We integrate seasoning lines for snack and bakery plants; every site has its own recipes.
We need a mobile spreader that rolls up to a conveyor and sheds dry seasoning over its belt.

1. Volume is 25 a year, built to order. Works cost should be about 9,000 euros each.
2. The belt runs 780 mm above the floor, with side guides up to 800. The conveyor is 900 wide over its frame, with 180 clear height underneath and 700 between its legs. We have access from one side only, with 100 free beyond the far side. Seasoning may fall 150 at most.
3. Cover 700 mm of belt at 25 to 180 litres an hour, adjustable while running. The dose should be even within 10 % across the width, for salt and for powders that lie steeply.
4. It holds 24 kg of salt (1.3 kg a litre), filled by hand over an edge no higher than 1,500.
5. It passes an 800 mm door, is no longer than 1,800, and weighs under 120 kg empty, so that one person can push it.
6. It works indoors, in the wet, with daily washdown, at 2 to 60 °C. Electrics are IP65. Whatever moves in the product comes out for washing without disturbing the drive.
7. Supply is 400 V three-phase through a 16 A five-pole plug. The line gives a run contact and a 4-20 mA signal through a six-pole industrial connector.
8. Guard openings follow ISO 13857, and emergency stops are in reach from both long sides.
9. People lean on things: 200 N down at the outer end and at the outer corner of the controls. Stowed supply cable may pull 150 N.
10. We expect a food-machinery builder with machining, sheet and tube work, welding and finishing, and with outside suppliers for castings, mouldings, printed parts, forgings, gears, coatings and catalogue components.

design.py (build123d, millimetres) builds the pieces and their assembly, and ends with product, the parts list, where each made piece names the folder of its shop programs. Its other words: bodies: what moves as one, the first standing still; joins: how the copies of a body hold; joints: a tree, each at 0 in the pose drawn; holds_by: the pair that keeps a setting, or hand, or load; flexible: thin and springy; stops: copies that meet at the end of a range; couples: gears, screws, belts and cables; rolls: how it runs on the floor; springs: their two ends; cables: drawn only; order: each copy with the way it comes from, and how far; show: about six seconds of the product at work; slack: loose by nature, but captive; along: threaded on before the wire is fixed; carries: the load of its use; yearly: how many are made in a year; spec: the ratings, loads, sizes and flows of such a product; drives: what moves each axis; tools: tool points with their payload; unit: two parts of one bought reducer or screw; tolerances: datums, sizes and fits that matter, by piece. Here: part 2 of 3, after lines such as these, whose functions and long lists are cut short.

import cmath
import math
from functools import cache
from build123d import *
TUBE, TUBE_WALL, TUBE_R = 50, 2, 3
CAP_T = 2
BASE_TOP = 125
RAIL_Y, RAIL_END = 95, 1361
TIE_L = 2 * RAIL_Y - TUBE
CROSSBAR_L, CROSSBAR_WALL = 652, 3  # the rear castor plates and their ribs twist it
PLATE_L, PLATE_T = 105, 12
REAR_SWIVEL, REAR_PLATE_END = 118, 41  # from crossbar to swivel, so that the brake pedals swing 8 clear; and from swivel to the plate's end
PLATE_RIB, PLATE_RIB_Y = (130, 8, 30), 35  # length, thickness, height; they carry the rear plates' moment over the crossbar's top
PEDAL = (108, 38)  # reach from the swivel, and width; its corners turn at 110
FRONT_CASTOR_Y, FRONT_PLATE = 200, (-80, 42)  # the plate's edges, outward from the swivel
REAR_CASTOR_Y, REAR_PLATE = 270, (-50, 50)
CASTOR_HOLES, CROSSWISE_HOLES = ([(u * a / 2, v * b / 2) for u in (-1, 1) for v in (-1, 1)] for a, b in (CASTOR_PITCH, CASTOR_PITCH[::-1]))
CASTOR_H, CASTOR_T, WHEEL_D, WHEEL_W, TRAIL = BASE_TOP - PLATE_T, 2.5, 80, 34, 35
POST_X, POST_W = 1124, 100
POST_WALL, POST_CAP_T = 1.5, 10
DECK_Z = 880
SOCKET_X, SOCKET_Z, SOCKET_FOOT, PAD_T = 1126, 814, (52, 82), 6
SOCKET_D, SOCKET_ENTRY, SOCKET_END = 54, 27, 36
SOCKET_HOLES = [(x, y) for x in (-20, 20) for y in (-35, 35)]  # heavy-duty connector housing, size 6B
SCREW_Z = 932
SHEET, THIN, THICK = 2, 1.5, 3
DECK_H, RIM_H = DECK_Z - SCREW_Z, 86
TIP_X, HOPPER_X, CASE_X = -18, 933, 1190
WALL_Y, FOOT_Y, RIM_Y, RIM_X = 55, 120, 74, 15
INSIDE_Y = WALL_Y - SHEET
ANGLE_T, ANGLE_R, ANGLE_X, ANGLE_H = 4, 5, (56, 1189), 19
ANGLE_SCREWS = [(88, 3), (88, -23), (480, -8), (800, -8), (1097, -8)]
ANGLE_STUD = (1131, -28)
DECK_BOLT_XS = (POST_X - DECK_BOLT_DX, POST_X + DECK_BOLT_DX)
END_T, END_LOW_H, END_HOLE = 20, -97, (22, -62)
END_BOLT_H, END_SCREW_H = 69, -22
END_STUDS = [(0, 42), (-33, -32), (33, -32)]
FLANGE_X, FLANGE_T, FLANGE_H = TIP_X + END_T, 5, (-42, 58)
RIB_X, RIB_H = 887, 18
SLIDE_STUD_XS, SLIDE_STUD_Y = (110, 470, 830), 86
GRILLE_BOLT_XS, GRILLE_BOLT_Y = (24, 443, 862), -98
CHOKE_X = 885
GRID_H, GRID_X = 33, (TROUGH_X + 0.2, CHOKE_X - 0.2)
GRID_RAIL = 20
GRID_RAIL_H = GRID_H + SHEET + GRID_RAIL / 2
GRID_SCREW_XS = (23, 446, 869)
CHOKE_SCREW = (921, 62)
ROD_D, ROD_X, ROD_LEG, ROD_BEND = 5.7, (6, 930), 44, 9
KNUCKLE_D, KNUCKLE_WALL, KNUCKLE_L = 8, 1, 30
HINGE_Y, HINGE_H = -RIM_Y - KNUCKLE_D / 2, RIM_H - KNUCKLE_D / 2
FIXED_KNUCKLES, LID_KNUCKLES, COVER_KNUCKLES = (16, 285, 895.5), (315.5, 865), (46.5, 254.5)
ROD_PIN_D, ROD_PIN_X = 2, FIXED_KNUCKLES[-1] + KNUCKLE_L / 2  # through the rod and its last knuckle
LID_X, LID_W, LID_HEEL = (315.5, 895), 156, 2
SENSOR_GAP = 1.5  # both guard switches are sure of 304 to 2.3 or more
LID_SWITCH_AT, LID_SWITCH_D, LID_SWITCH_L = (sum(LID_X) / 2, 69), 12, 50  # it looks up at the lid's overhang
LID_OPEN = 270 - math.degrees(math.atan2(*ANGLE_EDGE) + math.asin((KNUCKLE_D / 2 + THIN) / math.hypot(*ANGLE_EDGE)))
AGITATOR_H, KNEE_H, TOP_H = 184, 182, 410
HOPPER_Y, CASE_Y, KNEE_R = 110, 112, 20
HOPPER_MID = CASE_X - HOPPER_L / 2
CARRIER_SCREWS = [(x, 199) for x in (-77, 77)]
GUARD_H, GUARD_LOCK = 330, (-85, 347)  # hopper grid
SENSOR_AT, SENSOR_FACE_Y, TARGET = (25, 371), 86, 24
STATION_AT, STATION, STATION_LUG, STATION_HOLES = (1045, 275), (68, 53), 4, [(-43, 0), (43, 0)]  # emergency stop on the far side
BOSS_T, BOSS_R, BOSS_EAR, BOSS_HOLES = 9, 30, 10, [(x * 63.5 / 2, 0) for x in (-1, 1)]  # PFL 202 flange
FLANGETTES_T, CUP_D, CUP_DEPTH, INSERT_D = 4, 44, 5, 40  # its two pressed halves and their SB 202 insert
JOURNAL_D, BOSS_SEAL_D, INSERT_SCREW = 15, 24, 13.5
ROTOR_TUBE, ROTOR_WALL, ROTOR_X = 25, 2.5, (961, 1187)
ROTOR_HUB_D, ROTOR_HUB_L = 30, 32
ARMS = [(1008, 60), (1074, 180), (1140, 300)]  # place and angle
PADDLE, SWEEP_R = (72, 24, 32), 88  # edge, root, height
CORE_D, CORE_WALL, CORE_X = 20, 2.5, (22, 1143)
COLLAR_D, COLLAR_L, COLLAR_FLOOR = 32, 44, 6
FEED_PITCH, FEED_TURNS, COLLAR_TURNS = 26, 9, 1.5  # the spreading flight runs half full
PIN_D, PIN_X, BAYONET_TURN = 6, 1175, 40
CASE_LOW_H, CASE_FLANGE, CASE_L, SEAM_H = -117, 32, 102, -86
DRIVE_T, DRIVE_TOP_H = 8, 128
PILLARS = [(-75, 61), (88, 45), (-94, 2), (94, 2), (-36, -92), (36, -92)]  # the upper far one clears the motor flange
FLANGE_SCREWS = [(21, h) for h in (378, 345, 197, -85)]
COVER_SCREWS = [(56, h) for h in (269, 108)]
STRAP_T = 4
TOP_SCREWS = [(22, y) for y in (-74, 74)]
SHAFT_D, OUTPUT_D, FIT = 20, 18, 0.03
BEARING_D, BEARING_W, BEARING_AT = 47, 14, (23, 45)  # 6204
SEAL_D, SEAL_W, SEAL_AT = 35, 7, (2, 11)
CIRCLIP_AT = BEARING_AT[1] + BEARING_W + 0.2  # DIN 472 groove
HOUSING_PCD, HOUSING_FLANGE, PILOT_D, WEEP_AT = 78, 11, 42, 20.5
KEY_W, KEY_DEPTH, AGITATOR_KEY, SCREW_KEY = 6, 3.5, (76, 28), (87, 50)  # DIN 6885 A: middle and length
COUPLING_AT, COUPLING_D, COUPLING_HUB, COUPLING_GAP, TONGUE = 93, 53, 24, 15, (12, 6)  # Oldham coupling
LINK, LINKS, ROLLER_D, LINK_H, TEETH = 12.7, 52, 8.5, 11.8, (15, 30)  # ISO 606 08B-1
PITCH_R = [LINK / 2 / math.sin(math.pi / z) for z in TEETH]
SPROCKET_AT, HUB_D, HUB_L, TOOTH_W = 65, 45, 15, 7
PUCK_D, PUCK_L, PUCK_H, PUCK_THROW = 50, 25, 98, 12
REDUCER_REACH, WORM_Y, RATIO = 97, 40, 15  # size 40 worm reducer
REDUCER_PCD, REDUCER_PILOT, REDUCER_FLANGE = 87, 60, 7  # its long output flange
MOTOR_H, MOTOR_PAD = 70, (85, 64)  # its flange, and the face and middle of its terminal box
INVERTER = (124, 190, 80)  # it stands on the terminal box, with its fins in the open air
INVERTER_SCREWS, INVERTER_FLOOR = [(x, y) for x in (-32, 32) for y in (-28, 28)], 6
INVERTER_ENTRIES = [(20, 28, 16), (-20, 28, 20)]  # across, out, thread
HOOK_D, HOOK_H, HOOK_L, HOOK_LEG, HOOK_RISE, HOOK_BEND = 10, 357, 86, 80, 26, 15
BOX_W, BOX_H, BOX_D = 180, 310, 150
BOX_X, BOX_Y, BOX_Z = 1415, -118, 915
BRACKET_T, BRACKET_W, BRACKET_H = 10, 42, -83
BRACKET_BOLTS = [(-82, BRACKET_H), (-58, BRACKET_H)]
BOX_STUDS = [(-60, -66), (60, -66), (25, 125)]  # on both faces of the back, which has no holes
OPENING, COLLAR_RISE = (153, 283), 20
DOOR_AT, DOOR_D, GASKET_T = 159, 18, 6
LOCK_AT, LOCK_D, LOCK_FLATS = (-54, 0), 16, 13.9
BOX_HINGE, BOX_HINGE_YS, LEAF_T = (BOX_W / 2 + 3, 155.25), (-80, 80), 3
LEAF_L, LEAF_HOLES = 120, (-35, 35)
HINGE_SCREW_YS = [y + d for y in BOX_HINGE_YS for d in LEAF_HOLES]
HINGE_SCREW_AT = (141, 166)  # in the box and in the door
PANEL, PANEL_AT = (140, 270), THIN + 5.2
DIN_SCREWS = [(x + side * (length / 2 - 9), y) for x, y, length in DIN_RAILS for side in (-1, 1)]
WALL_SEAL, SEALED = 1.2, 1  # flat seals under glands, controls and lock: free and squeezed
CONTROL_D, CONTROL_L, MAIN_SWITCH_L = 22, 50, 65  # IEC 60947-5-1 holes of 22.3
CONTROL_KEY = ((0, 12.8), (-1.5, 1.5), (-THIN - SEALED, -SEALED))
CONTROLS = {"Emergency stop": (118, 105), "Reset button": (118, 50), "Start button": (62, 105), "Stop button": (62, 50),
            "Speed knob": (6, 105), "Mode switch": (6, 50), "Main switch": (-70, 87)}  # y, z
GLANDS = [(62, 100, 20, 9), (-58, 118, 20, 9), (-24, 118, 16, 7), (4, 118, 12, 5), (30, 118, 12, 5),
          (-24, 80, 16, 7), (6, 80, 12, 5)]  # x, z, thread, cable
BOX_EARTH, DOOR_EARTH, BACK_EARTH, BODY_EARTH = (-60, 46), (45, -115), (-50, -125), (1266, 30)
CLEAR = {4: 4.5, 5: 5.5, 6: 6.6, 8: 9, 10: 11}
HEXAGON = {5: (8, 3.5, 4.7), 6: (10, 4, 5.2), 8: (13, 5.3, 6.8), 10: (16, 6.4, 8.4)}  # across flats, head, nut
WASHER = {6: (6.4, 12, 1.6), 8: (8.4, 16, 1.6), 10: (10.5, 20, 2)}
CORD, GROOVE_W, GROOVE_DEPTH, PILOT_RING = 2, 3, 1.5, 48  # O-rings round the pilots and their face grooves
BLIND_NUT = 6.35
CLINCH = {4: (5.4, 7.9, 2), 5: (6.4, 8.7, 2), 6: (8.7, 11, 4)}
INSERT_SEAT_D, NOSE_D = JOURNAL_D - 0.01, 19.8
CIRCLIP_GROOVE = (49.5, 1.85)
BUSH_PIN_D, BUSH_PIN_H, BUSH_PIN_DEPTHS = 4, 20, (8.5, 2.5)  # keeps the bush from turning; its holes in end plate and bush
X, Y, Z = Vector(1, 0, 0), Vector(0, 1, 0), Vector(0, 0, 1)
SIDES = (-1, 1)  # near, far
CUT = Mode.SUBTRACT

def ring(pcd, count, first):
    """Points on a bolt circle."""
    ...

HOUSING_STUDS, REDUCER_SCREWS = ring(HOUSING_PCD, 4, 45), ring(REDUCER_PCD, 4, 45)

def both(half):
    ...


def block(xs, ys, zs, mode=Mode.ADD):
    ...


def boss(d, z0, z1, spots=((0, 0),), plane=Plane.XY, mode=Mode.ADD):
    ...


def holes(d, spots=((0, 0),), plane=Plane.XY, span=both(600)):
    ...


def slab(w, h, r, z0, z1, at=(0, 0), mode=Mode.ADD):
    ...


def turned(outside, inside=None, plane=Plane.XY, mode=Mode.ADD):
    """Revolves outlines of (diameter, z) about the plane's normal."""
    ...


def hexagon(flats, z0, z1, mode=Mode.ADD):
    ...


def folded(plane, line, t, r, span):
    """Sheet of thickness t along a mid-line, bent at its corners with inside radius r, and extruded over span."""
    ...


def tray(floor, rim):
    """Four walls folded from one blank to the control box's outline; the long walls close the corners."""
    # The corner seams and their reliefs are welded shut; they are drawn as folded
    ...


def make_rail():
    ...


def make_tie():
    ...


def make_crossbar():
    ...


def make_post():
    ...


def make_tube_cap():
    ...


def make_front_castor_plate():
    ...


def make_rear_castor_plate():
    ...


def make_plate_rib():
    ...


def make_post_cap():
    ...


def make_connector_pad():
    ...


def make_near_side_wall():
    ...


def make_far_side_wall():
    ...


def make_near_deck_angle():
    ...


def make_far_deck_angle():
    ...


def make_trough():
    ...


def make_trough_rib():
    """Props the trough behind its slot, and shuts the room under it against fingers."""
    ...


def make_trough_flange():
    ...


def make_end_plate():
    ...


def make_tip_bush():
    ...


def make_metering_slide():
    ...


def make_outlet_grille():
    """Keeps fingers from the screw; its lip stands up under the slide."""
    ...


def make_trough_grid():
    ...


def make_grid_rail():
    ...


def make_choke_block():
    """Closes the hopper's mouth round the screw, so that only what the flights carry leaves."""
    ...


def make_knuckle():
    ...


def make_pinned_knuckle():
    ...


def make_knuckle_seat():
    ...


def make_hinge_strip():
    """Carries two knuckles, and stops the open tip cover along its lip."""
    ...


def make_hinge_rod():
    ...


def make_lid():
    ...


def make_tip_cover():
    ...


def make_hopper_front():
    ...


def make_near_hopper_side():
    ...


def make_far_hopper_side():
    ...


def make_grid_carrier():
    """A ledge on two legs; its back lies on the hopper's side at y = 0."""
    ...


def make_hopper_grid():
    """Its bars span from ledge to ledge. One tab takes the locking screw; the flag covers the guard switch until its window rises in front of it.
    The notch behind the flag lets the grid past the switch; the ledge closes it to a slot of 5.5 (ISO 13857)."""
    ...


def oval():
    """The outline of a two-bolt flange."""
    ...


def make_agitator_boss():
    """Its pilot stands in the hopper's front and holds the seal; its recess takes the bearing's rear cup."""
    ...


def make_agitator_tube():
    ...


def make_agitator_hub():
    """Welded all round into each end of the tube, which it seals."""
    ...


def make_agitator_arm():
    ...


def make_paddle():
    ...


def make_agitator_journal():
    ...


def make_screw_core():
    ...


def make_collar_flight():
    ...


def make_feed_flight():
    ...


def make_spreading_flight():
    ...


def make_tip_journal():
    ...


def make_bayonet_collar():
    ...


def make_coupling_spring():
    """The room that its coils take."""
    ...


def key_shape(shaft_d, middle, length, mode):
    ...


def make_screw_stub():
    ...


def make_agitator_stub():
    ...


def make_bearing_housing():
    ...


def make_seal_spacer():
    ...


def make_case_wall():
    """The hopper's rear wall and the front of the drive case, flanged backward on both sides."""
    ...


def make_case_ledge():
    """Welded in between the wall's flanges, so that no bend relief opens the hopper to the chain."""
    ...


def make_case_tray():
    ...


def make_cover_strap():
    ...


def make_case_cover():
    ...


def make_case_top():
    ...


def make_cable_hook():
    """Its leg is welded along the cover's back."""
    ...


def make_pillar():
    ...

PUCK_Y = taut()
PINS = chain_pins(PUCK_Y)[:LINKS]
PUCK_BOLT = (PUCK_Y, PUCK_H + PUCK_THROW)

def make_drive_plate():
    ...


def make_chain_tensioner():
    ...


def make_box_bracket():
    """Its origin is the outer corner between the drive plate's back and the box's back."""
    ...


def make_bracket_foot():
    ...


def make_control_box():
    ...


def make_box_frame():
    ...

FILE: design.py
def make_box_collar():
    """Half of the upstand that the door's gasket closes on; the halves are butt-welded, and dressed flush."""
    x, y = ((size + THIN) / 2 for size in OPENING)
    with BuildPart() as collar:
        folded(Plane.XY, [(0, -y), (x, -y), (x, y), (0, y)], THIN, THIN, (0, COLLAR_RISE))
    return collar.part


def make_box_door():
    with BuildPart() as door:
        tray(DOOR_D, 0)
        with BuildSketch():
            with Locations(LOCK_AT):
                Circle((LOCK_D + 0.3) / 2)
                Rectangle(LOCK_FLATS + 0.2, 2 * LOCK_D, mode=Mode.INTERSECT)
        extrude(amount=DOOR_D, mode=CUT)
        holes(CLINCH[4][0], [(y, HINGE_SCREW_AT[1] - DOOR_AT) for y in HINGE_SCREW_YS], Plane.YZ, (0, BOX_W))
    return door.part


def make_door_gasket():
    with BuildPart() as gasket:
        slab(OPENING[0] + 13, OPENING[1] + 13, 6, 0, GASKET_T)
        slab(OPENING[0] - 10, OPENING[1] - 10, 3, 0, GASKET_T, mode=CUT)
    return gasket.part


def make_mounting_plate():
    with BuildPart() as plate:
        slab(*PANEL, 3, 0, SHEET)
        holes(CLEAR[6] + 0.4, BOX_STUDS)
        holes(CLINCH[4][0], DIN_SCREWS)
    return plate.part


# ================================================================ bought: fasteners, bearings, seals
def chamfered_hexagon(flats, height):
    edge = flats * 0.06
    hexagon(flats, 0, height)
    turned([(flats - 0.2, 0), (flats * 1.17, edge), (flats * 1.17, height - edge), (flats - 0.2, height)], mode=Mode.INTERSECT)


@cache
def make_hex_bolt(d, length):
    with BuildPart() as bolt:
        chamfered_hexagon(*HEXAGON[d][:2])
        turned([(d - 1.2, -length), (d, 0.6 - length), (d, 0)])
    return bolt.part


@cache
def make_button_screw(d, length):
    head, high = {4: 7.6, 5: 9.5, 6: 10.5}[d] / 2, 0.55 * d
    with BuildPart() as screw:
        with BuildSketch(Plane.XZ):
            with BuildLine():
                Polyline((0.37 * d, high), (0, high), (0, -length), (d / 2 - 0.5, -length), (d / 2, 0.5 - length), (d / 2, 0), (head, 0), (head, 0.4))
                RadiusArc((head, 0.4), (0.37 * d, high), -1.1 * d)
            make_face()
        revolve(axis=Axis.Z)
        hexagon(0.6 * d, 0.2 * d, high, CUT)
    return screw.part


@cache
def make_countersunk_screw(d, length):
    with BuildPart() as screw:
        turned([(d - 1.2, -length), (d, 0.6 - length), (d, -0.62 * d), (2.24 * d, 0)])
        hexagon(0.6 * d, -0.4 * d, 0, CUT)
    return screw.part


@cache
def make_set_screw(d, length):
    with BuildPart() as screw:
        turned([(d - 1.2, -length), (d, 0.6 - length), (d, 0)])
        hexagon(d / 2, -d / 2, 0, CUT)
    return screw.part


@cache
def make_nut(d):
    with BuildPart() as nut:
        chamfered_hexagon(*HEXAGON[d][::2])
        holes(d)
    return nut.part


@cache
def make_dome_nut(d):
    dome = 0.95 * HEXAGON[d][0]
    with BuildPart() as nut:
        chamfered_hexagon(HEXAGON[d][0], 0.8 * d)
        boss(dome, 0.8 * d, 2 * d)
        fillet(nut.edges().sort_by(Axis.Z)[-1], dome / 2 - 0.2)
        holes(d, span=(0, 1.2 * d))
    return nut.part


@cache
def make_wing_nut():
    wing = [(5, 2.8), (11.5, 7.5), (15, 13.8), (10.2, 15.6), (4.5, 7.8)]
    with BuildPart() as nut:
        turned([(12, 0), (9.6, 7.8)])
        with BuildSketch(Plane.XZ):
            Polygon(*wing, *((-x, z) for x, z in reversed(wing)), align=None)
        extrude(amount=1.2, both=True)
        holes(6)
    return nut.part


@cache
def make_ring(bore, outside, width):
    with BuildPart() as hoop:
        boss(outside, 0, width)
        holes(bore)
    return hoop.part


@cache
def make_o_ring(bore):
    """Drawn free; its groove squeezes it by a quarter."""
    with BuildPart() as seal:
        Torus((bore + CORD) / 2, CORD / 2)
    return seal.part


@cache
def make_insert_nut():
    with BuildPart() as nut:
        add(make_nut(6))
        turned([(9.4, 5.2), (8, 7)], [(6, 5.2), (6, 7)])
    return nut.part


@cache
def make_flange_nut():
    with BuildPart() as nut:
        chamfered_hexagon(HEXAGON[8][0], 8)
        turned([(17.9, 0), (17.9, 1.2), (13, 2.4)])
        holes(8)
    return nut.part


@cache
def make_blind_clinch_nut():
    with BuildPart() as nut:
        turned([(BLIND_NUT, -0.9), (BLIND_NUT, 0), (7.95, 0), (7.95, 3.2), (5.2, 3.2), (5.2, 11.2)])
        holes(4, span=(-0.9, 6.2))
    return nut.part


@cache
def make_clinch_nut(d):
    shank, body, height = CLINCH[d]
    with BuildPart() as nut:
        turned([(shank, -0.9), (shank, 0), (body, 0), (body, height)], [(d, -0.9), (d, height)])
    return nut.part


@cache
def make_pin(d, length):
    with BuildPart() as pin:
        turned([(d, 0), (d, length - 0.6), (d - 1.2, length)])
    return pin.part


@cache
def make_lip_seal(bore, outside, width):
    """Drawn free, tight in its bore and on its shaft; the lip points to z = 0, toward the product."""
    with BuildPart() as seal:
        turned([(outside + 0.2, 0), (outside + 0.2, width)], [(bore + 0.6, 0), (bore - 0.3, 1), (bore + 3, 4), (bore + 3, width)])
        turned([(outside - 4, 0), (outside - 4, width - 2)], [(bore + 3, 0), (bore + 4.5, width - 2)], mode=CUT)
    return seal.part


@cache
def make_circlip():
    with BuildPart() as clip:
        boss(CIRCLIP_GROOVE[0], 0, 1.75)
        holes(41.5)
        boss(6, 0, 1.75, [(x, 19.5) for x in both(7)])
        holes(2.5, [(x, 19.5) for x in both(7)])
        block(both(4.2), (0, 30), (0, 2), CUT)
    return clip.part


@cache
def make_key(length):
    with BuildPart() as key:
        key_shape(2 * KEY_DEPTH, 0, length, Mode.ADD)
    return key.part


# ================================================================ bought: drive
def keyed_bore(d, span=both(600)):
    holes(d, span=span)
    block(both(KEY_W / 2), (0, d / 2 + 2.8), span, CUT)


def sprocket(teeth, pitch_r, first_gap):
    with BuildPart() as wheel:
        with BuildSketch(Plane.XY.offset(HUB_L)):
            Circle(pitch_r + 3.5)
            with PolarLocations(pitch_r, teeth, math.degrees(cmath.phase(first_gap))):
                Circle(ROLLER_D / 2 + 0.03, mode=CUT)
                Polygon((-2, -3.75), (6, -7.9), (6, 7.9), (-2, 3.75), align=None, mode=CUT)
        extrude(amount=TOOTH_W)
        boss(HUB_D, 0, HUB_L)
        keyed_bore(SHAFT_D)
        holes(6, [(0, HUB_L / 2)], Plane.XZ, (-HUB_D / 2, 0))
    return wheel.part


def make_screw_sprocket():
    return sprocket(TEETH[0], PITCH_R[0], PINS[0])


def make_agitator_sprocket():
    return sprocket(TEETH[1], PITCH_R[1], max(PINS, key=lambda p: p.imag) - AGITATOR_H * 1j)


def make_chain():
    spots = [(p.real, p.imag) for p in PINS]
    links = [Pos((a + b).real / 2, (a + b).imag / 2) * Rot(Z=math.degrees(cmath.phase(b - a))) for a, b in zip(PINS, PINS[1:] + PINS[:1])]
    with BuildSketch() as plate:
        Rectangle(LINK, 8)
        with GridLocations(LINK, 0, 2, 1):
            Circle(LINK_H / 2)
    with BuildPart() as chain:
        boss(ROLLER_D, -3.9, 3.9, spots)
        boss(4.45, -8.5, 8.5, spots)
        for first, levels in ((0, (-5.4, 3.9)), (1, (-6.9, 5.4))):
            with BuildSketch(*(Plane.XY.offset(z) for z in levels)):
                with Locations(*links[first::2]):
                    add(plate.sketch)
            extrude(amount=1.5)
    return chain.part


def coupling_hub(bore, across):
    """Its tongue stands on z = 0, along x or across it."""
    boss(COUPLING_D, -COUPLING_HUB, TONGUE[1])
    for side in SIDES:
        flank = [both(COUPLING_D), (side * TONGUE[0] / 2, side * COUPLING_D)]
        block(*(flank[::-1] if across else flank), (0, TONGUE[1]), CUT)
    keyed_bore(bore)


def make_stub_coupling_hub():
    with BuildPart() as hub:
        coupling_hub(SHAFT_D, False)
        holes(6, [(0, -COUPLING_HUB / 2)], Plane.XZ, (-COUPLING_D / 2, 0))
    return hub.part


def make_reducer_coupling_hub():
    with BuildPart() as hub:
        coupling_hub(OUTPUT_D, True)
    return hub.part


def make_coupling_disc():
    with BuildPart() as disc:
        boss(COUPLING_D, 0, COUPLING_GAP)
        block(both(COUPLING_D), both(TONGUE[0] / 2), (0, TONGUE[1] + 0.2), CUT)
        block(both(TONGUE[0] / 2), both(COUPLING_D), (COUPLING_GAP - TONGUE[1] - 0.2, COUPLING_GAP), CUT)
    return disc.part


def make_reducer_case():
    """About the output shaft, which is z; the worm stands upright along y."""
    upright, back = Plane((WORM_Y, 0, 0), X, Y), REDUCER_FLANGE - REDUCER_REACH
    with BuildPart() as case:
        slab(121, 100, 10, -36, 36, (10.5, 0))
        turned([(110, -REDUCER_REACH), (110, back), (66, back), (66, -44), (87, -44), (87, 37.5)])
        turned([(46, -54), (46, 50), (58, 50), (70, 61), (105, 61), (105, 70)], plane=upright)  # IEC 71 B14 flange
        boss(10, 57, 61, ring(85, 4, 45), upright)
        holes(58, span=(-110, -38))
        holes(30.06)
        holes(66, span=both(16))
        holes(24.06, plane=upright, span=(-44, 71))
        holes(70, plane=upright, span=(67, 71))
        holes(REDUCER_PILOT, span=(-REDUCER_REACH, 4 - REDUCER_REACH))
        holes(CLEAR[8], REDUCER_SCREWS, span=(-REDUCER_REACH, back))
    return case.part


def make_reducer_wheel():
    with BuildPart() as wheel:
        turned([(OUTPUT_D - 1, -66), (OUTPUT_D - FIT, -65.5), (OUTPUT_D - FIT, -42), (24, -42), (24, -39), (30, -39),
                (30, -15.9), (38, -15.9), (38, -10), (59, -10), (59, 10), (38, 10), (38, 15.9), (30, 15.9), (30, 39)])
        key_shape(OUTPUT_D, -54, 22, Mode.ADD)
    return wheel.part


def make_reducer_worm():
    with BuildPart() as worm:
        turned([(24, -43.9), (24, -28), (20, -28), (20, 28), (24, 28), (24, 66)])
        holes(14, span=(40, 70))
        block(both(2.5), (0, 9), (42, 70), CUT)
    return worm.part


def make_motor_stator():
    """IEC 71 frame with its windings, standing on its flange."""
    with BuildPart() as stator:
        turned([(70, -2.5), (70, 0), (105, 0), (105, 9), (124, 16), (124, 128), (100, 138)])
        with BuildSketch(Plane.XY.offset(18)):
            with PolarLocations(65, 32):
                Rectangle(9.6, 3)
        extrude(amount=94)
        block((55, MOTOR_PAD[0]), both(42), (MOTOR_PAD[1] - 38, MOTOR_PAD[1] + 38))
        holes(5, [(y, MOTOR_PAD[1] + z) for y, z in INVERTER_SCREWS], Plane.YZ, (MOTOR_PAD[0] - 13, MOTOR_PAD[0]))
        holes(66, span=(14, 124))
        holes(15.06)
    return stator.part


def make_motor_rotor():
    with BuildPart() as rotor:
        turned([(14, -30), (14, -3), (15, -3), (15, 14.1), (20, 14.1), (20, 36), (65.4, 36), (65.4, 102), (20, 102), (20, 123.9), (15, 123.9),
                (15, 142), (104, 142), (104, 144), (24, 144), (24, 166)])
        block(both(2.5), (0, 9), (-28, -6))
        with BuildSketch(Plane.XY.offset(144)):
            with PolarLocations(31, 8):
                Rectangle(41, 2)
        extrude(amount=20)
    return rotor.part


def make_fan_cowl():
    with BuildPart() as cowl:
        turned([(143, 104), (143, 168), (118, 186)], [(140, 104), (140, 167), (117, 184.5), (0, 184.5), (0, 186)])
        with BuildSketch(Plane.XY.offset(180)):
            with GridLocations(38, 10, 2, 8):
                Rectangle(34, 6)
        extrude(amount=10, mode=CUT)
    return cowl.part


def make_flange_bearing():
    """Both pressed halves; the rear cup stands behind the mounting face."""
    front = FLANGETTES_T + CUP_DEPTH
    with BuildPart() as housing:
        extrude(oval(), FLANGETTES_T)
        turned([(CUP_D - 3, -CUP_DEPTH), (CUP_D, 1 - CUP_DEPTH), (CUP_D, FLANGETTES_T), (CUP_D + 3, FLANGETTES_T), (CUP_D, FLANGETTES_T + 1.5), (CUP_D - 3, front)])
        holes(INSERT_D - 3)
        holes(INSERT_D + 0.06, span=(0.95 - CUP_DEPTH, front - 0.95))
    return housing.part


def make_flange_bearing_insert():
    with BuildPart() as insert:
        turned([(INSERT_D, -4), (INSERT_D, 8), (24, 8), (24, 18)])
        holes(JOURNAL_D)
        holes(4, [(0, INSERT_SCREW)], Plane.XZ, (-20, 0))
    return insert.part


# ================================================================ bought: castors
@cache
def make_castor_top():
    with BuildPart() as top:
        slab(100, 82, 8, -CASTOR_T, 0)
        turned([(22, -17), (22, -14), (14, -14), (14, -8), (60, -8), (66, -CASTOR_T)])
        holes(CLEAR[8], CASTOR_HOLES)
    return top.part


@cache
def make_castor_fork():
    axle, inner = (-TRAIL, WHEEL_D / 2 - CASTOR_H), WHEEL_W / 2 + 3
    with BuildPart() as fork:
        turned([(60, -23), (68, -19), (68, -11), (62, -8.05)])
        with BuildSketch(Plane.XZ.offset(inner), Plane.XZ.offset(-inner - 3)) as leg:
            Polygon((-26, -19), (-TRAIL - 15, axle[1] - 11), (-TRAIL + 14, axle[1] - 11), (24, -40), (26, -19), align=None)
            fillet(leg.vertices().sort_by(Axis.Y)[:3], 10)
        extrude(amount=3)
        boss(12, -inner - 3, inner + 3, [axle], Plane.XZ)
        with BuildSketch(Plane.XZ.offset(inner + 3), Plane.XZ.offset(-inner - 9)):
            with Locations(axle):
                RegularPolygon(HEXAGON[8][0] / 2, 6, major_radius=False)  # head and nut of the axle bolt
        extrude(amount=6)
        boss(8, 0, inner + 12, [axle], Plane.XZ)
        holes(14.06, span=(-30, 0))
        holes(24, span=(-30, -14.05))
    return fork.part


@cache
def make_braked_castor_fork():
    """Its pedal trails over the wheel; it is drawn released, and as one with the fork."""
    reach, width = PEDAL
    with BuildPart() as fork:
        add(make_castor_fork())
        block((-reach, -26), both(width / 2), (-20, -15))
    return fork.part


@cache
def make_castor_wheel():
    half = [(24, WHEEL_W / 2 + 2.9), (26, 11), (60, 11), (64, WHEEL_W / 2), (WHEEL_D - 6, WHEEL_W / 2), (WHEEL_D - 1.5, WHEEL_W / 2 - 3), (WHEEL_D, 6)]
    with BuildPart() as wheel:
        turned([*((d, -z) for d, z in half), *reversed(half)])
        holes(12.06)
    return wheel.part


# ================================================================ bought: electrics
@cache
def make_hinge_leaf(way):
    """Way -1 is the box's leaf with the pin, 1 the door's; the pin lies along y."""
    end = LEAF_L / 2
    with BuildPart() as leaf:
        block((-LEAF_T, 0), both(end), (way * 4, way * 19))
        for span in ([(-end, -end / 2), (end / 2, end)] if way < 0 else [both(end / 2 - 0.1)]):
            boss(6.8, *span, plane=Plane.XZ)
            block((-LEAF_T, 0), span, (0, way * 4))
        boss(3 if way < 0 else 3.06, -end, end, plane=Plane.XZ, mode=Mode.ADD if way < 0 else CUT)
        with Locations(*(Plane((0, y, HINGE_SCREW_AT[way > 0] - BOX_HINGE[1]), z_dir=X) for y in LEAF_HOLES)):
            CounterSinkHole(CLEAR[4] / 2, 1.12 * 4, LEAF_T, 90)
    return leaf.part


LOCK_GRIP = DOOR_AT + DOOR_D + SEALED - BOX_D


def make_lock_body():
    with BuildPart() as body:
        turned([(LOCK_D, -18), (LOCK_D, 0), (20, 0), (18, 2)], [(10.06, -18), (10.06, -2), (13, -2), (13, 2)])
        for side in SIDES:
            block((side * LOCK_FLATS / 2, side * LOCK_D), both(LOCK_D), (-18, 0), CUT)
    return body.part


def make_lock_spindle():
    with BuildPart() as spindle:
        turned([(14, -LOCK_GRIP), (14, -18.05), (10, -18.05), (10, -1.95), (12.4, -1.95), (12.4, 1.5)])
        block(both(4), both(4), (-LOCK_GRIP - 2.5, -LOCK_GRIP))
        block(both(7), both(1), (-1, 2), CUT)
        holes(6, span=(-LOCK_GRIP - 3, 9 - LOCK_GRIP))
    return spindle.part


def make_lock_cam():
    with BuildPart() as cam:
        with BuildSketch(Plane.YZ.offset(-29)):
            with Locations((0, -LOCK_GRIP)):
                Polygon((-10, -3), (10, -3), (10, -2.6), (3, 0), (-3, 0), (-10, -2.6), align=None)  # the ramps draw the door on to its gasket
        extrude(amount=22)
        slab(18, 20, 3, -LOCK_GRIP - 3, -LOCK_GRIP)
        block(both(4.02), both(4.02), both(50), CUT)
    return cam.part


@cache
def make_din_rail(length):
    """EN 60715 top-hat rail, 35 x 7.5."""
    with BuildPart() as rail:
        block(both(length / 2), both(13.5), (0, 7.5))
        block(both(length / 2), both(17.5), (6.5, 7.5))
        block(both(length / 2), both(12.5), (1, 7.5), CUT)
        holes(CLEAR[4], [(x, 0) for x in both(length / 2 - 9)])
    return rail.part


def rail_device(width, height, depth, shoulder, poles):
    """A housing that snaps over the rail's lips, with a row of terminal screws on each shoulder."""
    block(both(width / 2), both(height / 2), (4, shoulder))
    block(both(width / 2), both(height / 2 - 18), (shoulder, depth))
    block(both(width / 2), both(17.5), (6.5, 7.5), CUT)
    block(both(width / 2), both(16.9), (4, 6.5), CUT)
    holes(4, [((k + 0.5) * width / poles - width / 2, y) for k in range(poles) for y in both(height / 2 - 4)], span=(shoulder - 3, shoulder))


def make_circuit_breaker():
    with BuildPart() as breaker:
        rail_device(54, 82, 75, 55, 3)
        block(both(24), (0, 7), (75, 82))
    return breaker.part


def make_terminal_strip():
    with BuildPart() as strip:
        rail_device(44, 60, 50, 46, 8)
    return strip.part


def make_power_supply():
    with BuildPart() as supply:
        rail_device(22.5, 90, 102, 96, 3)
    return supply.part


def make_safety_relay():
    with BuildPart() as relay:
        rail_device(22.5, 99, 118, 96, 4)
    return relay.part


def make_inverter():
    """Its back lies on the motor's terminal box; y is up."""
    w, h, depth = INVERTER
    with BuildPart() as inverter:
        slab(w, h, 8, 0, depth)
        with BuildSketch(Plane.XY.offset(depth)):
            with GridLocations(32 / 3, 0, 11, 1):
                Rectangle(7, h)
        extrude(amount=-24, mode=CUT)
        holes(CLEAR[5], INVERTER_SCREWS)
        holes(11, INVERTER_SCREWS, span=(INVERTER_FLOOR, depth))
        for x, z, d in INVERTER_ENTRIES:
            holes(d, [(x, z)], Plane.XZ, (h / 2 - 14, h / 2))
    return inverter.part


def panel_device(head):
    """A one-piece 22 mm control: its head outside the wall, its contacts in the barrel."""
    with BuildPart() as device:
        turned([(20, -CONTROL_L), (20, -14), (CONTROL_D, -14), (CONTROL_D, 0), *head])
        block(*CONTROL_KEY)
    return device.part


MUSHROOM = [(30, 0), (30, 10), (24, 10), (24, 17), (40, 19), (40, 27), (28, 32)]


def make_emergency_stop():
    return panel_device(MUSHROOM)


def make_hopper_emergency_stop():
    """A mushroom button in a housing of its own, with two lugs and a cable entry underneath."""
    size, depth = STATION
    with BuildPart() as station:
        slab(size, size, 6, 0, depth)
        slab(2 * STATION_HOLES[1][0] + 16, 18, 4, 0, STATION_LUG)
        turned(MUSHROOM, plane=Plane.XY.offset(depth))
        holes(CLEAR[5] + 0.3, STATION_HOLES)
        holes(12, [(0, depth / 2)], Plane.XZ, (size / 2 - 14, size / 2))
    return station.part


def make_push_button():
    return panel_device([(30, 0), (29, 9), (23, 9), (23, 11)])


def make_speed_knob():
    return panel_device([(30, 0), (30, 6), (24, 6), (21, 24)])


def make_mode_switch():
    with BuildPart() as switch:
        add(make_push_button())
        slab(7, 22, 3, 11, 26)
    return switch.part


def make_main_switch():
    with BuildPart() as switch:
        slab(46, 46, 3, -MAIN_SWITCH_L, -THIN - SEALED)
        boss(CONTROL_D, -THIN - SEALED, 7)
        block(*CONTROL_KEY)
    return switch.part


def make_main_switch_handle():
    with BuildPart() as handle:
        turned([(54, 0), (52, 8), (38, 8), (36, 14)])
        slab(40, 10, 4, 8, 28)
        holes(CONTROL_D, span=(0, 9))
    return handle.part


@cache
def make_gland(thread, cable):
    with BuildPart() as gland:
        turned([(thread, -8), (thread, 7), (thread + 4, 7), (thread + 4, 17), (thread - 3, 23)])
        hexagon(thread + 4, 0, 4)
        holes(cable)
    return gland.part


@cache
def make_gland_nut(thread):
    with BuildPart() as nut:
        hexagon(thread + 5, 0, 5)
        holes(thread)
    return nut.part


@cache
def make_cable_clamp(d):
    with BuildPart() as clamp:
        slab(19, 19, 2, -1.5, 0)
        block(both(d / 2 + 2), both(4), (-1.5 * d - 3, -1.5))
        holes(d + 0.2, [(0, -d - 1)], Plane.XZ)
    return clamp.part


def make_line_connector():
    """A size 6B surface-mounted housing with its socket insert, hinged cover and locking lever."""
    with BuildPart() as socket:
        slab(43, 2 * SOCKET_END, 5, 0, SOCKET_D)
        slab(48, 2 * SOCKET_END + 2, 6, SOCKET_D - 8, SOCKET_D)
        holes(12, SOCKET_HOLES)
        slab(*SOCKET_FOOT, 5, 0, 5)
        holes(CLEAR[5], SOCKET_HOLES)
        slab(38, 58, 4, SOCKET_D, SOCKET_D + 3)
        slab(44, 58, 5, SOCKET_D + 3, SOCKET_D + 16)
        for side in SIDES:
            block((-10, 13), (side * SOCKET_END, side * (SOCKET_END + 3)), (SOCKET_D - 10, SOCKET_D + 10))
            block((20, 36), (side * 22, side * 27), (SOCKET_D - 10, SOCKET_D))
        block((32, 38), both(27), (SOCKET_D - 10, SOCKET_D + 8))
        block(both(11), (0, SOCKET_END + 5), (5, SOCKET_ENTRY))
        boss(26, -SOCKET_END - 6, 0, [(0, SOCKET_ENTRY)], Plane.XZ)
        for y in both(12):
            block((-25, 0), (y - 3, y + 3), (SOCKET_D + 10, SOCKET_D + 16))
        holes(18, [(0, SOCKET_ENTRY)], Plane.XZ, (-SOCKET_END - 6, -SOCKET_END - 2))
        holes(20, [(0, SOCKET_ENTRY)], Plane.XZ, (SOCKET_END - 14, SOCKET_END))
    return socket.part


def make_hopper_guard_switch():
    with BuildPart() as switch:
        boss(18, SENSOR_FACE_Y - HOPPER_Y, 36)
    return switch.part


def make_lid_guard_switch():
    with BuildPart() as switch:
        boss(LID_SWITCH_D, -LID_SWITCH_L, 0)
    return switch.part


def make_mains_plug():
    """IEC 60309, 16 A, five poles, hanging by its cable."""
    with BuildPart() as plug:
        turned([(56, -130), (56, -94), (63, -94), (63, -86), (54, -82), (48, -30), (32, -22), (28, 0)])
        holes(50, span=(-130, -96))
        boss(5, -126, -96, ring(26.5, 5, 90))
        holes(9, span=(-30, 0))
    return plug.part


# ================================================================ places
def on(x, y=0, h=0):
    return Vector(x, y, SCREW_Z + h)


def facing(point, way):
    """Local z points along way."""
    return Plane(point, z_dir=way).location


def across(x, y=0, h=0):
    """Local z runs along the trough, local y is up."""
    return Plane(on(x, y, h), Y, X).location


def upright(point):
    """Local z points to the near side, local y is up."""
    return Plane(point, X, -Y).location


BOX = upright((BOX_X, BOX_Y, BOX_Z))
PANEL_FACE = BOX * Pos(Z=PANEL_AT + SHEET)
DOOR_FACE = DOOR_AT + DOOR_D
TUBE_Z = BASE_TOP - TUBE / 2
SHAFTS = (0, AGITATOR_H)
DRIVE_X, BACK_X = CASE_X + CASE_L - DRIVE_T, CASE_X + CASE_L
MOTOR_X = BACK_X + REDUCER_REACH
MOTOR = Plane(on(MOTOR_X, WORM_Y), Y, Z).location
FRONT_BEARING = Plane(on(HOPPER_X - BOSS_T, 0, AGITATOR_H), -Y, -X).location
CASTORS = [(x, side * y) for x, y in ((PLATE_L / 2, FRONT_CASTOR_Y), (RAIL_END + TUBE + REAR_SWIVEL, REAR_CASTOR_Y)) for side in SIDES]
CASTOR_SEATS = [facing((x + u, y + v, CASTOR_H), -Z) for x, y in CASTORS for u, v in (CROSSWISE_HOLES if x > POST_X else CASTOR_HOLES)]
FORKS = [Pos(x, y, CASTOR_H) for x, y in CASTORS]
AXLES = [fork * upright((-TRAIL, 0, WHEEL_D / 2 - CASTOR_H)) for fork in FORKS]
SLIDE_STUDS = [Pos(on(x, SLIDE_STUD_Y, DECK_H)) for x in SLIDE_STUD_XS]
# The slide is part of the screw's guard: wing nuts clamp its ends, and a lock nut in the middle, set just free, keeps it captive
SLIDE_NUTS = [stud * Pos(Z=SHEET + ANGLE_T + WASHER[6][2]) for stud in SLIDE_STUDS]
ARM_PLACES = [Pos(on(x, 0, AGITATOR_H)) * Rot(X=angle) for x, angle in ARMS]

GLAND_PLACES = {size: [BOX * facing((x, -BOX_H / 2 - SEALED, z), -Y) for x, z, d, _ in GLANDS if d == size] for size in (20, 16, 12)}
EARTH_PLACES = [BOX * facing((BOX_EARTH[0], THIN - BOX_H / 2, BOX_EARTH[1]), Y), BOX * facing((*DOOR_EARTH, DOOR_FACE - THIN), -Z),
                BOX * facing((*BACK_EARTH, 0), -Z), facing(on(*BODY_EARTH, CASE_LOW_H), -Z)]
IN_GROOVE = Pos(Z=GROOVE_DEPTH - CORD / 2)
GLAND_NUT, UNDER_HEAD = Pos(Z=-SEALED - THIN - 5), Pos(Z=-SEALED)
LOCK_PLACE = BOX * Pos(*LOCK_AT, DOOR_FACE + SEALED)
CONTROL_PLACES = {name: BOX * Plane((BOX_W / 2 + SEALED, *at), Y, X).location for name, at in CONTROLS.items()}
SOCKET = upright((SOCKET_X, -RAIL_Y - TUBE / 2 - PAD_T, SOCKET_Z))
SENSOR = facing(on(HOPPER_MID + SENSOR_AT[0], HOPPER_Y, SENSOR_AT[1]), Y)
LID_SWITCH = on(*LID_SWITCH_AT, RIM_H - SENSOR_GAP)
STATION_PLACE = Plane(on(STATION_AT[0], HOPPER_Y, STATION_AT[1]), -X, Y).location
STATION_GLAND = (STATION_PLACE * Pos(0, -STATION[0] / 2, STATION[1] / 2)).position
INVERTER_PLACE = Plane(on(MOTOR_X, WORM_Y + MOTOR_PAD[0], MOTOR_H + MOTOR_PAD[1]), -X, Y).location
SIGNAL_GLAND, POWER_GLAND = ((INVERTER_PLACE * Pos(x, -INVERTER[1] / 2, z)).position for x, z, _ in INVERTER_ENTRIES)
DISC_X = CASE_X + COUPLING_AT + COUPLING_HUB
SOCKET_GLAND = (SOCKET * Pos(0, -SOCKET_END, SOCKET_ENTRY)).position
CABLE_TIES = [Pos(1256, -198, 657) * Rot(Z=-24) * Plane.YZ.offset(d).location for d in (54, 0)]
LEAD_CLAMPS = [(on(1160, HOPPER_Y + 6, 230), Z), *((on(x, WALL_Y + 6, ANGLE_H + 13), -X) for x in (900, 720))]
PLUG_AT = (1258, 160, 232)
FOOT_H, ANGLE_FOOT_H = DECK_H + SHEET, DECK_H + SHEET + ANGLE_T

if __name__ == "__main__":
    rail, tie, post, tube_cap, post_cap, knuckle = make_rail(), make_tie(), make_post(), make_tube_cap(), make_post_cap(), make_knuckle()
    front_plate, rear_plate, grid_rail, carrier = make_front_castor_plate(), make_rear_castor_plate(), make_grid_rail(), make_grid_carrier()
    arm, paddle, housing, spacer = make_agitator_arm(), make_paddle(), make_bearing_housing(), make_seal_spacer()
    pillar, strap, collar, rotor_hub = make_pillar(), make_cover_strap(), make_box_collar(), make_agitator_hub()
    plate_rib = make_plate_rib()
    assembly = Compound(children=[
        *[Plane((CAP_T, y, TUBE_Z), Y, X).location * rail for y in both(RAIL_Y)],  # Rail
        *[upright((x + TUBE / 2, TIE_L / 2, TUBE_Z)) * tie for x in (0, POST_X - POST_W / 2)],  # Tie
        upright((RAIL_END + TUBE / 2, CROSSBAR_L / 2, TUBE_Z)) * make_crossbar(),  # Crossbar-1
        *[Plane((0, y, TUBE_Z), Y, X).location * tube_cap for y in both(RAIL_Y)],  # Tube cap
        *[facing((RAIL_END + TUBE / 2, side * CROSSBAR_L / 2, TUBE_Z), Y * side) * tube_cap for side in SIDES],  # Tube cap
        *[Pos(x, y, CASTOR_H) * Rot(Z=180 * (y < 0)) * front_plate for x, y in CASTORS[:2]],  # Front castor plate
        *[Pos(x, y, CASTOR_H) * rear_plate for x, y in CASTORS[2:]],  # Rear castor plate
        *[Pos(RAIL_END + 4, y + v, BASE_TOP) * plate_rib for _, y in CASTORS[2:] for v in both(PLATE_RIB_Y)],  # Plate rib
        *[Pos(POST_X, y, BASE_TOP) * post for y in both(RAIL_Y)],  # Post
        *[Pos(POST_X, y, DECK_Z - POST_CAP_T) * post_cap for y in both(RAIL_Y)],  # Post cap
        SOCKET * Pos(Z=-PAD_T) * make_connector_pad(),  # Connector pad-1
        *[Pos(x, y, CASTOR_H) * make_castor_top() for x, y in CASTORS[:2]],  # Castor top
        *[fork * make_castor_fork() for fork in FORKS[:2]],  # Castor fork
        *[axle * make_castor_wheel() for axle in AXLES[:2]],  # Castor wheel
        *[Pos(x, y, CASTOR_H) * Rot(Z=90) * make_castor_top() for x, y in CASTORS[2:]],  # Braked castor top
        *[fork * make_braked_castor_fork() for fork in FORKS[2:]],  # Braked castor fork
        *[axle * make_castor_wheel() for axle in AXLES[2:]],  # Braked castor wheel
        *[place * make_pin(8, 12) for place in CASTOR_SEATS],  # Castor stud
        *[place * Pos(Z=CASTOR_T) * make_flange_nut() for place in CASTOR_SEATS],  # Castor nut

        Pos(on(0)) * make_near_side_wall(),  # Near side wall-1
        Pos(on(0)) * make_far_side_wall(),  # Far side wall-1
        Pos(on(0)) * make_trough(),  # Trough-1
        across(RIB_X) * make_trough_rib(),  # Trough rib-1
        across(FLANGE_X) * make_trough_flange(),  # Trough flange-1
        *[facing(on(FLANGE_X, y, h), -X) * make_pin(6, 25) for y, h in END_STUDS],  # End stud
        across(FLANGE_X) * make_end_plate(),  # End plate-1
        across(FLANGE_X) * make_tip_bush(),  # Tip bush-1
        across(FLANGE_X - 8, 0, BUSH_PIN_H) * make_ring(2.4, BUSH_PIN_D, 10),  # Bush spring pin-1
        *[facing(on(TIP_X, y, h), -X) * make_dome_nut(6) for y, h in END_STUDS],  # End nut
        *[facing(on(TIP_X + END_T / 2, side * WALL_Y, END_BOLT_H), Y * side) * make_hex_bolt(8, 12) for side in SIDES],  # End bolt
        *[facing(on(TIP_X + END_T / 2, side * WALL_Y, END_SCREW_H), Y * side) * make_button_screw(5, 8) for side in SIDES],  # End screw
        Pos(on(0)) * make_near_deck_angle(),  # Near deck angle-1
        Pos(on(0)) * make_far_deck_angle(),  # Far deck angle-1
        *[facing(on(x, side * INSIDE_Y, h), Y * -side) * make_clinch_nut(6) for side in SIDES for x, h in ANGLE_SCREWS],  # Wall clinch nut
        *[facing(on(x, side * (WALL_Y + ANGLE_T), h), Y * side) * make_button_screw(6, 12) for side in SIDES for x, h in ANGLE_SCREWS],  # Angle screw
        *[facing(on(ANGLE_STUD[0], side * WALL_Y, ANGLE_STUD[1]), Y * side) * make_pin(8, 12) for side in SIDES],  # Angle stud
        *[facing(on(ANGLE_STUD[0], side * (WALL_Y + ANGLE_T), ANGLE_STUD[1]), Y * side) * make_dome_nut(8) for side in SIDES],  # Angle nut
        *[Pos(on(x, y, ANGLE_FOOT_H)) * make_ring(*WASHER[10]) for y in both(RAIL_Y) for x in DECK_BOLT_XS],  # Deck washer
        *[Pos(on(x, y, ANGLE_FOOT_H + WASHER[10][2])) * make_hex_bolt(10, 20) for y in both(RAIL_Y) for x in DECK_BOLT_XS],  # Deck bolt
        Pos(on(0)) * make_metering_slide(),  # Metering slide-1
        *[place * make_pin(6, 16) for place in SLIDE_STUDS],  # Slide stud
        *[place * Pos(Z=SHEET + ANGLE_T) * make_ring(*WASHER[6]) for place in SLIDE_STUDS],  # Slide washer
        *[place * make_wing_nut() for place in SLIDE_NUTS[::2]],  # Slide nut
        SLIDE_NUTS[1] * make_insert_nut(),  # Slide lock nut-1
        Pos(on(0)) * make_outlet_grille(),  # Outlet grille-1
        *[facing(on(x, GRILLE_BOLT_Y, DECK_H - THIN), -Z) * make_clinch_nut(6) for x in GRILLE_BOLT_XS],  # Grille clinch nut
        *[Pos(on(x, GRILLE_BOLT_Y, ANGLE_FOOT_H if x > ANGLE_X[0] else FOOT_H)) * make_hex_bolt(6, 12) for x in GRILLE_BOLT_XS],  # Grille bolt
        Pos(on(sum(GRID_X) / 2, 0, GRID_H)) * make_trough_grid(),  # Trough grid-1
        *[Pos(on(0, y, GRID_RAIL_H)) * grid_rail for y in both(INSIDE_Y - GRID_RAIL / 2)],  # Grid rail
        *[facing(on(x, side * WALL_Y, GRID_RAIL_H), Y * side) * make_button_screw(5, 16) for side in SIDES for x in GRID_SCREW_XS],  # Grid rail screw
        across(CHOKE_X) * make_choke_block(),  # Choke block-1
        *[facing(on(CHOKE_SCREW[0], side * WALL_Y, CHOKE_SCREW[1]), Y * side) * make_button_screw(5, 16) for side in SIDES],  # Choke screw
        *[across(x, HINGE_Y, HINGE_H) * knuckle for x in FIXED_KNUCKLES[:-1] + LID_KNUCKLES + COVER_KNUCKLES],  # Knuckle
        across(FIXED_KNUCKLES[-1], HINGE_Y, HINGE_H) * make_pinned_knuckle(),  # Pinned knuckle-1
        Pos(on(0, -RIM_Y, RIM_H - SHEET)) * make_hinge_strip(),  # Hinge strip-1
        Pos(on(FIXED_KNUCKLES[-1] + 1, -RIM_Y, RIM_H - SHEET)) * make_knuckle_seat(),  # Knuckle seat-1
        Pos(on(ROD_X[0], HINGE_Y, HINGE_H)) * make_hinge_rod(),  # Hinge rod-1
        Pos(on(ROD_PIN_X, HINGE_Y, HINGE_H - KNUCKLE_D / 2)) * make_ring(1.2, ROD_PIN_D, KNUCKLE_D),  # Rod spring pin-1
        Pos(on(sum(LID_X) / 2, HINGE_Y, HINGE_H)) * Rot(X=LID_OPEN) * make_lid(),  # Lid-1
        Pos(on(0, HINGE_Y, HINGE_H)) * make_tip_cover(),  # Tip cover-1

        across(HOPPER_X) * make_hopper_front(),  # Hopper front-1
        Pos(on(HOPPER_MID)) * make_near_hopper_side(),  # Near hopper side-1
        Pos(on(HOPPER_MID)) * make_far_hopper_side(),  # Far hopper side-1
        *[Pos(on(HOPPER_MID, y)) * Rot(Z=180 * (y < 0)) * carrier for y in both(HOPPER_Y - SHEET)],  # Grid carrier
        *[facing(on(HOPPER_MID + x, side * HOPPER_Y, h), Y * side) * make_button_screw(5, 8) for side in SIDES for x, h in CARRIER_SCREWS],  # Carrier screw
        *[facing(on(HOPPER_MID + x, side * (HOPPER_Y - 2 * SHEET), h), Y * -side) * make_dome_nut(5) for side in SIDES for x, h in CARRIER_SCREWS],  # Carrier nut
        Pos(on(HOPPER_MID, 0, GUARD_H)) * make_hopper_grid(),  # Hopper grid-1
        across(HOPPER_X + 2 * THICK, *GUARD_LOCK) * make_button_screw(6, 12),  # Grid lock screw-1
        facing(on(HOPPER_X, *GUARD_LOCK), -X) * make_dome_nut(6),  # Grid lock nut-1
        *[facing(on(HOPPER_X, y, AGITATOR_H), -X) * make_pin(6, 20) for y, _ in BOSS_HOLES],  # Boss stud
        across(HOPPER_X - BOSS_T, 0, AGITATOR_H) * make_agitator_boss(),  # Agitator boss-1
        facing(on(HOPPER_X + THICK, 0, AGITATOR_H), -X) * make_lip_seal(JOURNAL_D, BOSS_SEAL_D, 5),  # Boss seal-1
        facing(on(HOPPER_X, 0, AGITATOR_H), -X) * IN_GROOVE * make_o_ring(PILOT_RING),  # Boss O-ring-1
        FRONT_BEARING * make_flange_bearing(),  # Flange bearing-1
        FRONT_BEARING * make_flange_bearing_insert(),  # Flange bearing insert-1
        FRONT_BEARING * facing((0, INSERT_SEAT_D / 2 + 4, INSERT_SCREW), Y) * make_set_screw(4, 4),  # Insert set screw with thread lock-1
        *[FRONT_BEARING * Pos(x, y, FLANGETTES_T) * make_ring(*WASHER[6]) for x, y in BOSS_HOLES],  # Boss washer
        *[FRONT_BEARING * Pos(x, y, FLANGETTES_T + WASHER[6][2]) * make_dome_nut(6) for x, y in BOSS_HOLES],  # Boss nut
        across(HOPPER_X, 0, AGITATOR_H) * make_agitator_journal(),  # Agitator journal-1
        across(ROTOR_X[0] + ROTOR_HUB_L, 0, AGITATOR_H) * make_agitator_tube(),  # Agitator tube-1
        *[Plane(on(x - way * ROTOR_HUB_L, 0, AGITATOR_H), Y, X * way).location * rotor_hub for x, way in zip(ROTOR_X, SIDES)],  # Agitator hub
        *[place * Plane.YZ.location * arm for place in ARM_PLACES],  # Agitator arm
        *[place * upright((0, THICK / 2, SWEEP_R)) * paddle for place in ARM_PLACES],  # Paddle

        across(CORE_X[0]) * make_screw_core(),  # Screw core-1
        across(CORE_X[0]) * make_tip_journal(),  # Tip journal-1
        across(CORE_X[1]) * make_bayonet_collar(),  # Bayonet collar-1
        Plane(on(CORE_X[1] + FEED_PITCH * COLLAR_TURNS + 1.5), -Y, -X).location * make_collar_flight(),  # Collar flight-1
        Plane(on(CORE_X[1] - 1.2), Y, -X).location * make_feed_flight(),  # Feed flight-1
        Plane(on(CORE_X[1] - 2 - FEED_PITCH * FEED_TURNS), Y, -X).location * Rot(Z=7) * make_spreading_flight(),  # Spreading flight-1
        across(CORE_X[1] + COLLAR_FLOOR) * make_coupling_spring(),  # Coupling spring-1
        Pos(on(PIN_X, 0, -15)) * make_pin(PIN_D, 30),  # Coupling pin-1

        Pos(on(CASE_X)) * make_case_wall(),  # Case wall-1
        Pos(on(CASE_X, 0, TOP_H)) * make_case_ledge(),  # Case ledge-1
        Pos(on(CASE_X)) * make_case_tray(),  # Case tray-1
        *[facing(on(CASE_X + x, y, TOP_H - THICK), -Z) * make_clinch_nut(5) for x, y in TOP_SCREWS],  # Top clinch nut
        *[across(CASE_X + THICK, y, h + shaft) * make_pin(6, 16) for shaft in SHAFTS for y, h in HOUSING_STUDS],  # Housing stud
        *[across(CASE_X, 0, h) * housing for h in SHAFTS],  # Bearing housing
        *[across(CASE_X + THICK, 0, h) * IN_GROOVE * make_o_ring(PILOT_RING) for h in SHAFTS],  # Housing O-ring
        *[across(CASE_X + HOUSING_FLANGE, y, h + shaft) * make_insert_nut() for shaft in SHAFTS for y, h in HOUSING_STUDS],  # Housing nut
        *[across(CASE_X + x, 0, h) * make_lip_seal(SHAFT_D, SEAL_D, SEAL_W) for h in SHAFTS for x in SEAL_AT],  # Lip seal
        *[across(CASE_X + SEAL_AT[0] + SEAL_W, 0, h) * spacer for h in SHAFTS],  # Seal spacer
        *[across(CASE_X + x, 0, h) * make_ring(29.2, BEARING_D, BEARING_W) for h in SHAFTS for x in BEARING_AT],  # Bearing outer ring
        *[across(CASE_X + x, 0, h) * make_ring(SHAFT_D, 28.6, BEARING_W) for h in SHAFTS for x in BEARING_AT],  # Bearing inner ring
        *[across(CASE_X + CIRCLIP_AT, 0, h) * make_circlip() for h in SHAFTS],  # Circlip
        across(CASE_X) * make_screw_stub(),  # Screw stub-1
        across(CASE_X, 0, AGITATOR_H) * make_agitator_stub(),  # Agitator stub-1
        across(CASE_X + SCREW_KEY[0], 0, SHAFT_D / 2 - KEY_DEPTH) * make_key(SCREW_KEY[1]),  # Screw key-1
        across(CASE_X + AGITATOR_KEY[0], 0, AGITATOR_H + SHAFT_D / 2 - KEY_DEPTH) * make_key(AGITATOR_KEY[1]),  # Agitator key-1
        across(DISC_X) * make_stub_coupling_hub(),  # Stub coupling hub-1
        across(DISC_X) * make_coupling_disc(),  # Coupling disc-1
        Plane(on(DISC_X + COUPLING_GAP), -Y, -X).location * make_reducer_coupling_hub(),  # Reducer coupling hub-1
        across(CASE_X + SPROCKET_AT) * make_screw_sprocket(),  # Screw sprocket-1
        across(CASE_X + SPROCKET_AT, 0, AGITATOR_H) * make_agitator_sprocket(),  # Agitator sprocket-1
        *[Pos(on(CASE_X + SPROCKET_AT + HUB_L / 2, 0, h + HUB_D / 2)) * make_set_screw(6, 10) for h in SHAFTS],  # Set screw with thread lock
        Pos(on(DISC_X - COUPLING_HUB / 2, 0, HUB_D / 2)) * make_set_screw(6, 10),  # Set screw with thread lock-3
        across(CASE_X + SPROCKET_AT + HUB_L + TOOTH_W / 2) * make_chain(),  # Chain-1
        across(DRIVE_X - PUCK_L, PUCK_Y, PUCK_H) * make_chain_tensioner(),  # Chain tensioner-1
        facing(on(DRIVE_X - PUCK_L, *PUCK_BOLT), -X) * make_ring(*WASHER[8]),  # Tensioner washer-1
        facing(on(DRIVE_X - PUCK_L - WASHER[8][2], *PUCK_BOLT), -X) * make_hex_bolt(8, 35),  # Tensioner bolt with thread lock-1
        *[across(CASE_X + THICK, y, h) * pillar for y, h in PILLARS],  # Pillar
        *[facing(on(CASE_X, y, h), -X) * make_button_screw(6, 12) for y, h in PILLARS],  # Pillar screw with thread lock
        across(DRIVE_X) * make_drive_plate(),  # Drive plate-1
        *[across(BACK_X, y, h) * make_ring(*WASHER[6]) for y, h in PILLARS],  # Plate washer
        *[across(BACK_X + WASHER[6][2], y, h) * make_hex_bolt(6, 16) for y, h in PILLARS],  # Plate bolt with thread lock
        across(MOTOR_X) * make_reducer_case(),  # Reducer case-1
        across(MOTOR_X) * make_reducer_wheel(),  # Reducer wheel-1
        MOTOR * make_reducer_worm(),  # Reducer worm-1
        MOTOR * Pos(Z=MOTOR_H) * make_motor_stator(),  # Motor stator-1
        MOTOR * Pos(Z=MOTOR_H) * make_motor_rotor(),  # Motor rotor-1
        MOTOR * Pos(Z=MOTOR_H) * make_fan_cowl(),  # Fan cowl-1
        INVERTER_PLACE * make_inverter(),  # Inverter-1
        *[INVERTER_PLACE * Pos(x, y, INVERTER_FLOOR) * make_button_screw(5, 16) for x, y in INVERTER_SCREWS],  # Inverter screw
        *[across(BACK_X + REDUCER_FLANGE, y, h) * make_ring(8.4, 13, 0.8) for y, h in REDUCER_SCREWS],  # Reducer washer
        *[across(BACK_X + REDUCER_FLANGE + 0.8, y, h) * make_hex_bolt(8, 16) for y, h in REDUCER_SCREWS],  # Reducer bolt
        *[upright(on(CASE_X, y)) * strap for y in (THICK + STRAP_T - CASE_Y, CASE_Y - THICK)],  # Cover strap
        *[facing(on(CASE_X + x, side * CASE_Y, h), Y * side) * make_button_screw(5, 8) for side in SIDES for x, h in FLANGE_SCREWS],  # Strap screw
        Pos(on(CASE_X)) * make_case_cover(),  # Case cover-1
        Pos(on(CASE_X, 0, TOP_H)) * make_case_top(),  # Case top-1
        Pos(on(BACK_X, 0, HOOK_H)) * make_cable_hook(),  # Cable hook-1
        *[facing(on(CASE_X + x, side * (CASE_Y - THICK + THIN), h), Y * side) * make_button_screw(5, 8) for side in SIDES for x, h in COVER_SCREWS],  # Cover screw
        *[Pos(on(CASE_X + x, y, TOP_H + THIN)) * make_button_screw(5, 8) for x, y in TOP_SCREWS],  # Cover screw

        Pos(on(BACK_X, BOX_Y, BRACKET_H)) * make_box_bracket(),  # Box bracket-1
        across(BACK_X, 0, BRACKET_H) * make_bracket_foot(),  # Bracket foot-1
        *[across(BACK_X + BRACKET_T, y, h) * make_ring(*WASHER[8]) for y, h in BRACKET_BOLTS],  # Bracket washer
        *[across(BACK_X + BRACKET_T + WASHER[8][2], y, h) * make_hex_bolt(8, 20) for y, h in BRACKET_BOLTS],  # Bracket bolt with thread lock
        BOX * make_control_box(),  # Control box-1
        BOX * Pos(Z=BOX_D) * make_box_frame(),  # Box frame-1
        *[BOX * Pos(Z=BOX_D + THIN) * Rot(Z=angle) * collar for angle in (0, 180)],  # Box collar
        BOX * Pos(Z=DOOR_AT) * make_box_door(),  # Box door-1
        BOX * Pos(Z=DOOR_FACE - THIN - GASKET_T) * make_door_gasket(),  # Door gasket-1
        *[BOX * Pos(BOX_HINGE[0], y, BOX_HINGE[1]) * make_hinge_leaf(-1) for y in BOX_HINGE_YS],  # Box hinge leaf
        *[BOX * Pos(BOX_HINGE[0], y, BOX_HINGE[1]) * make_hinge_leaf(1) for y in BOX_HINGE_YS],  # Door hinge leaf
        *[BOX * facing((BOX_W / 2 - THIN, y, HINGE_SCREW_AT[0]), -X) * make_blind_clinch_nut() for y in HINGE_SCREW_YS],  # Blind clinch nut
        *[BOX * facing((BOX_W / 2 - THIN, y, HINGE_SCREW_AT[1]), -X) * make_clinch_nut(4) for y in HINGE_SCREW_YS],  # Hinge clinch nut
        *[BOX * facing((BOX_W / 2 + LEAF_T, y, z), X) * make_countersunk_screw(4, 8) for z in HINGE_SCREW_AT for y in HINGE_SCREW_YS],  # Hinge screw
        LOCK_PLACE * make_lock_body(),  # Lock body-1
        LOCK_PLACE * make_lock_spindle(),  # Lock spindle-1
        LOCK_PLACE * GLAND_NUT * make_gland_nut(LOCK_D),  # Lock nut-1
        LOCK_PLACE * make_lock_cam(),  # Lock cam-1
        BOX * facing((*LOCK_AT, BOX_D - 3), -Z) * make_button_screw(6, 10),  # Cam screw with thread lock-1
        *[BOX * facing((x, y, 0), -Z) * make_pin(6, 20) for x, y in BOX_STUDS],  # Box stud
        *[BOX * facing((x, y, -BRACKET_T), -Z) * make_ring(*WASHER[6]) for x, y in BOX_STUDS],  # Box washer
        *[BOX * facing((x, y, -BRACKET_T - WASHER[6][2]), -Z) * make_insert_nut() for x, y in BOX_STUDS],  # Box nut
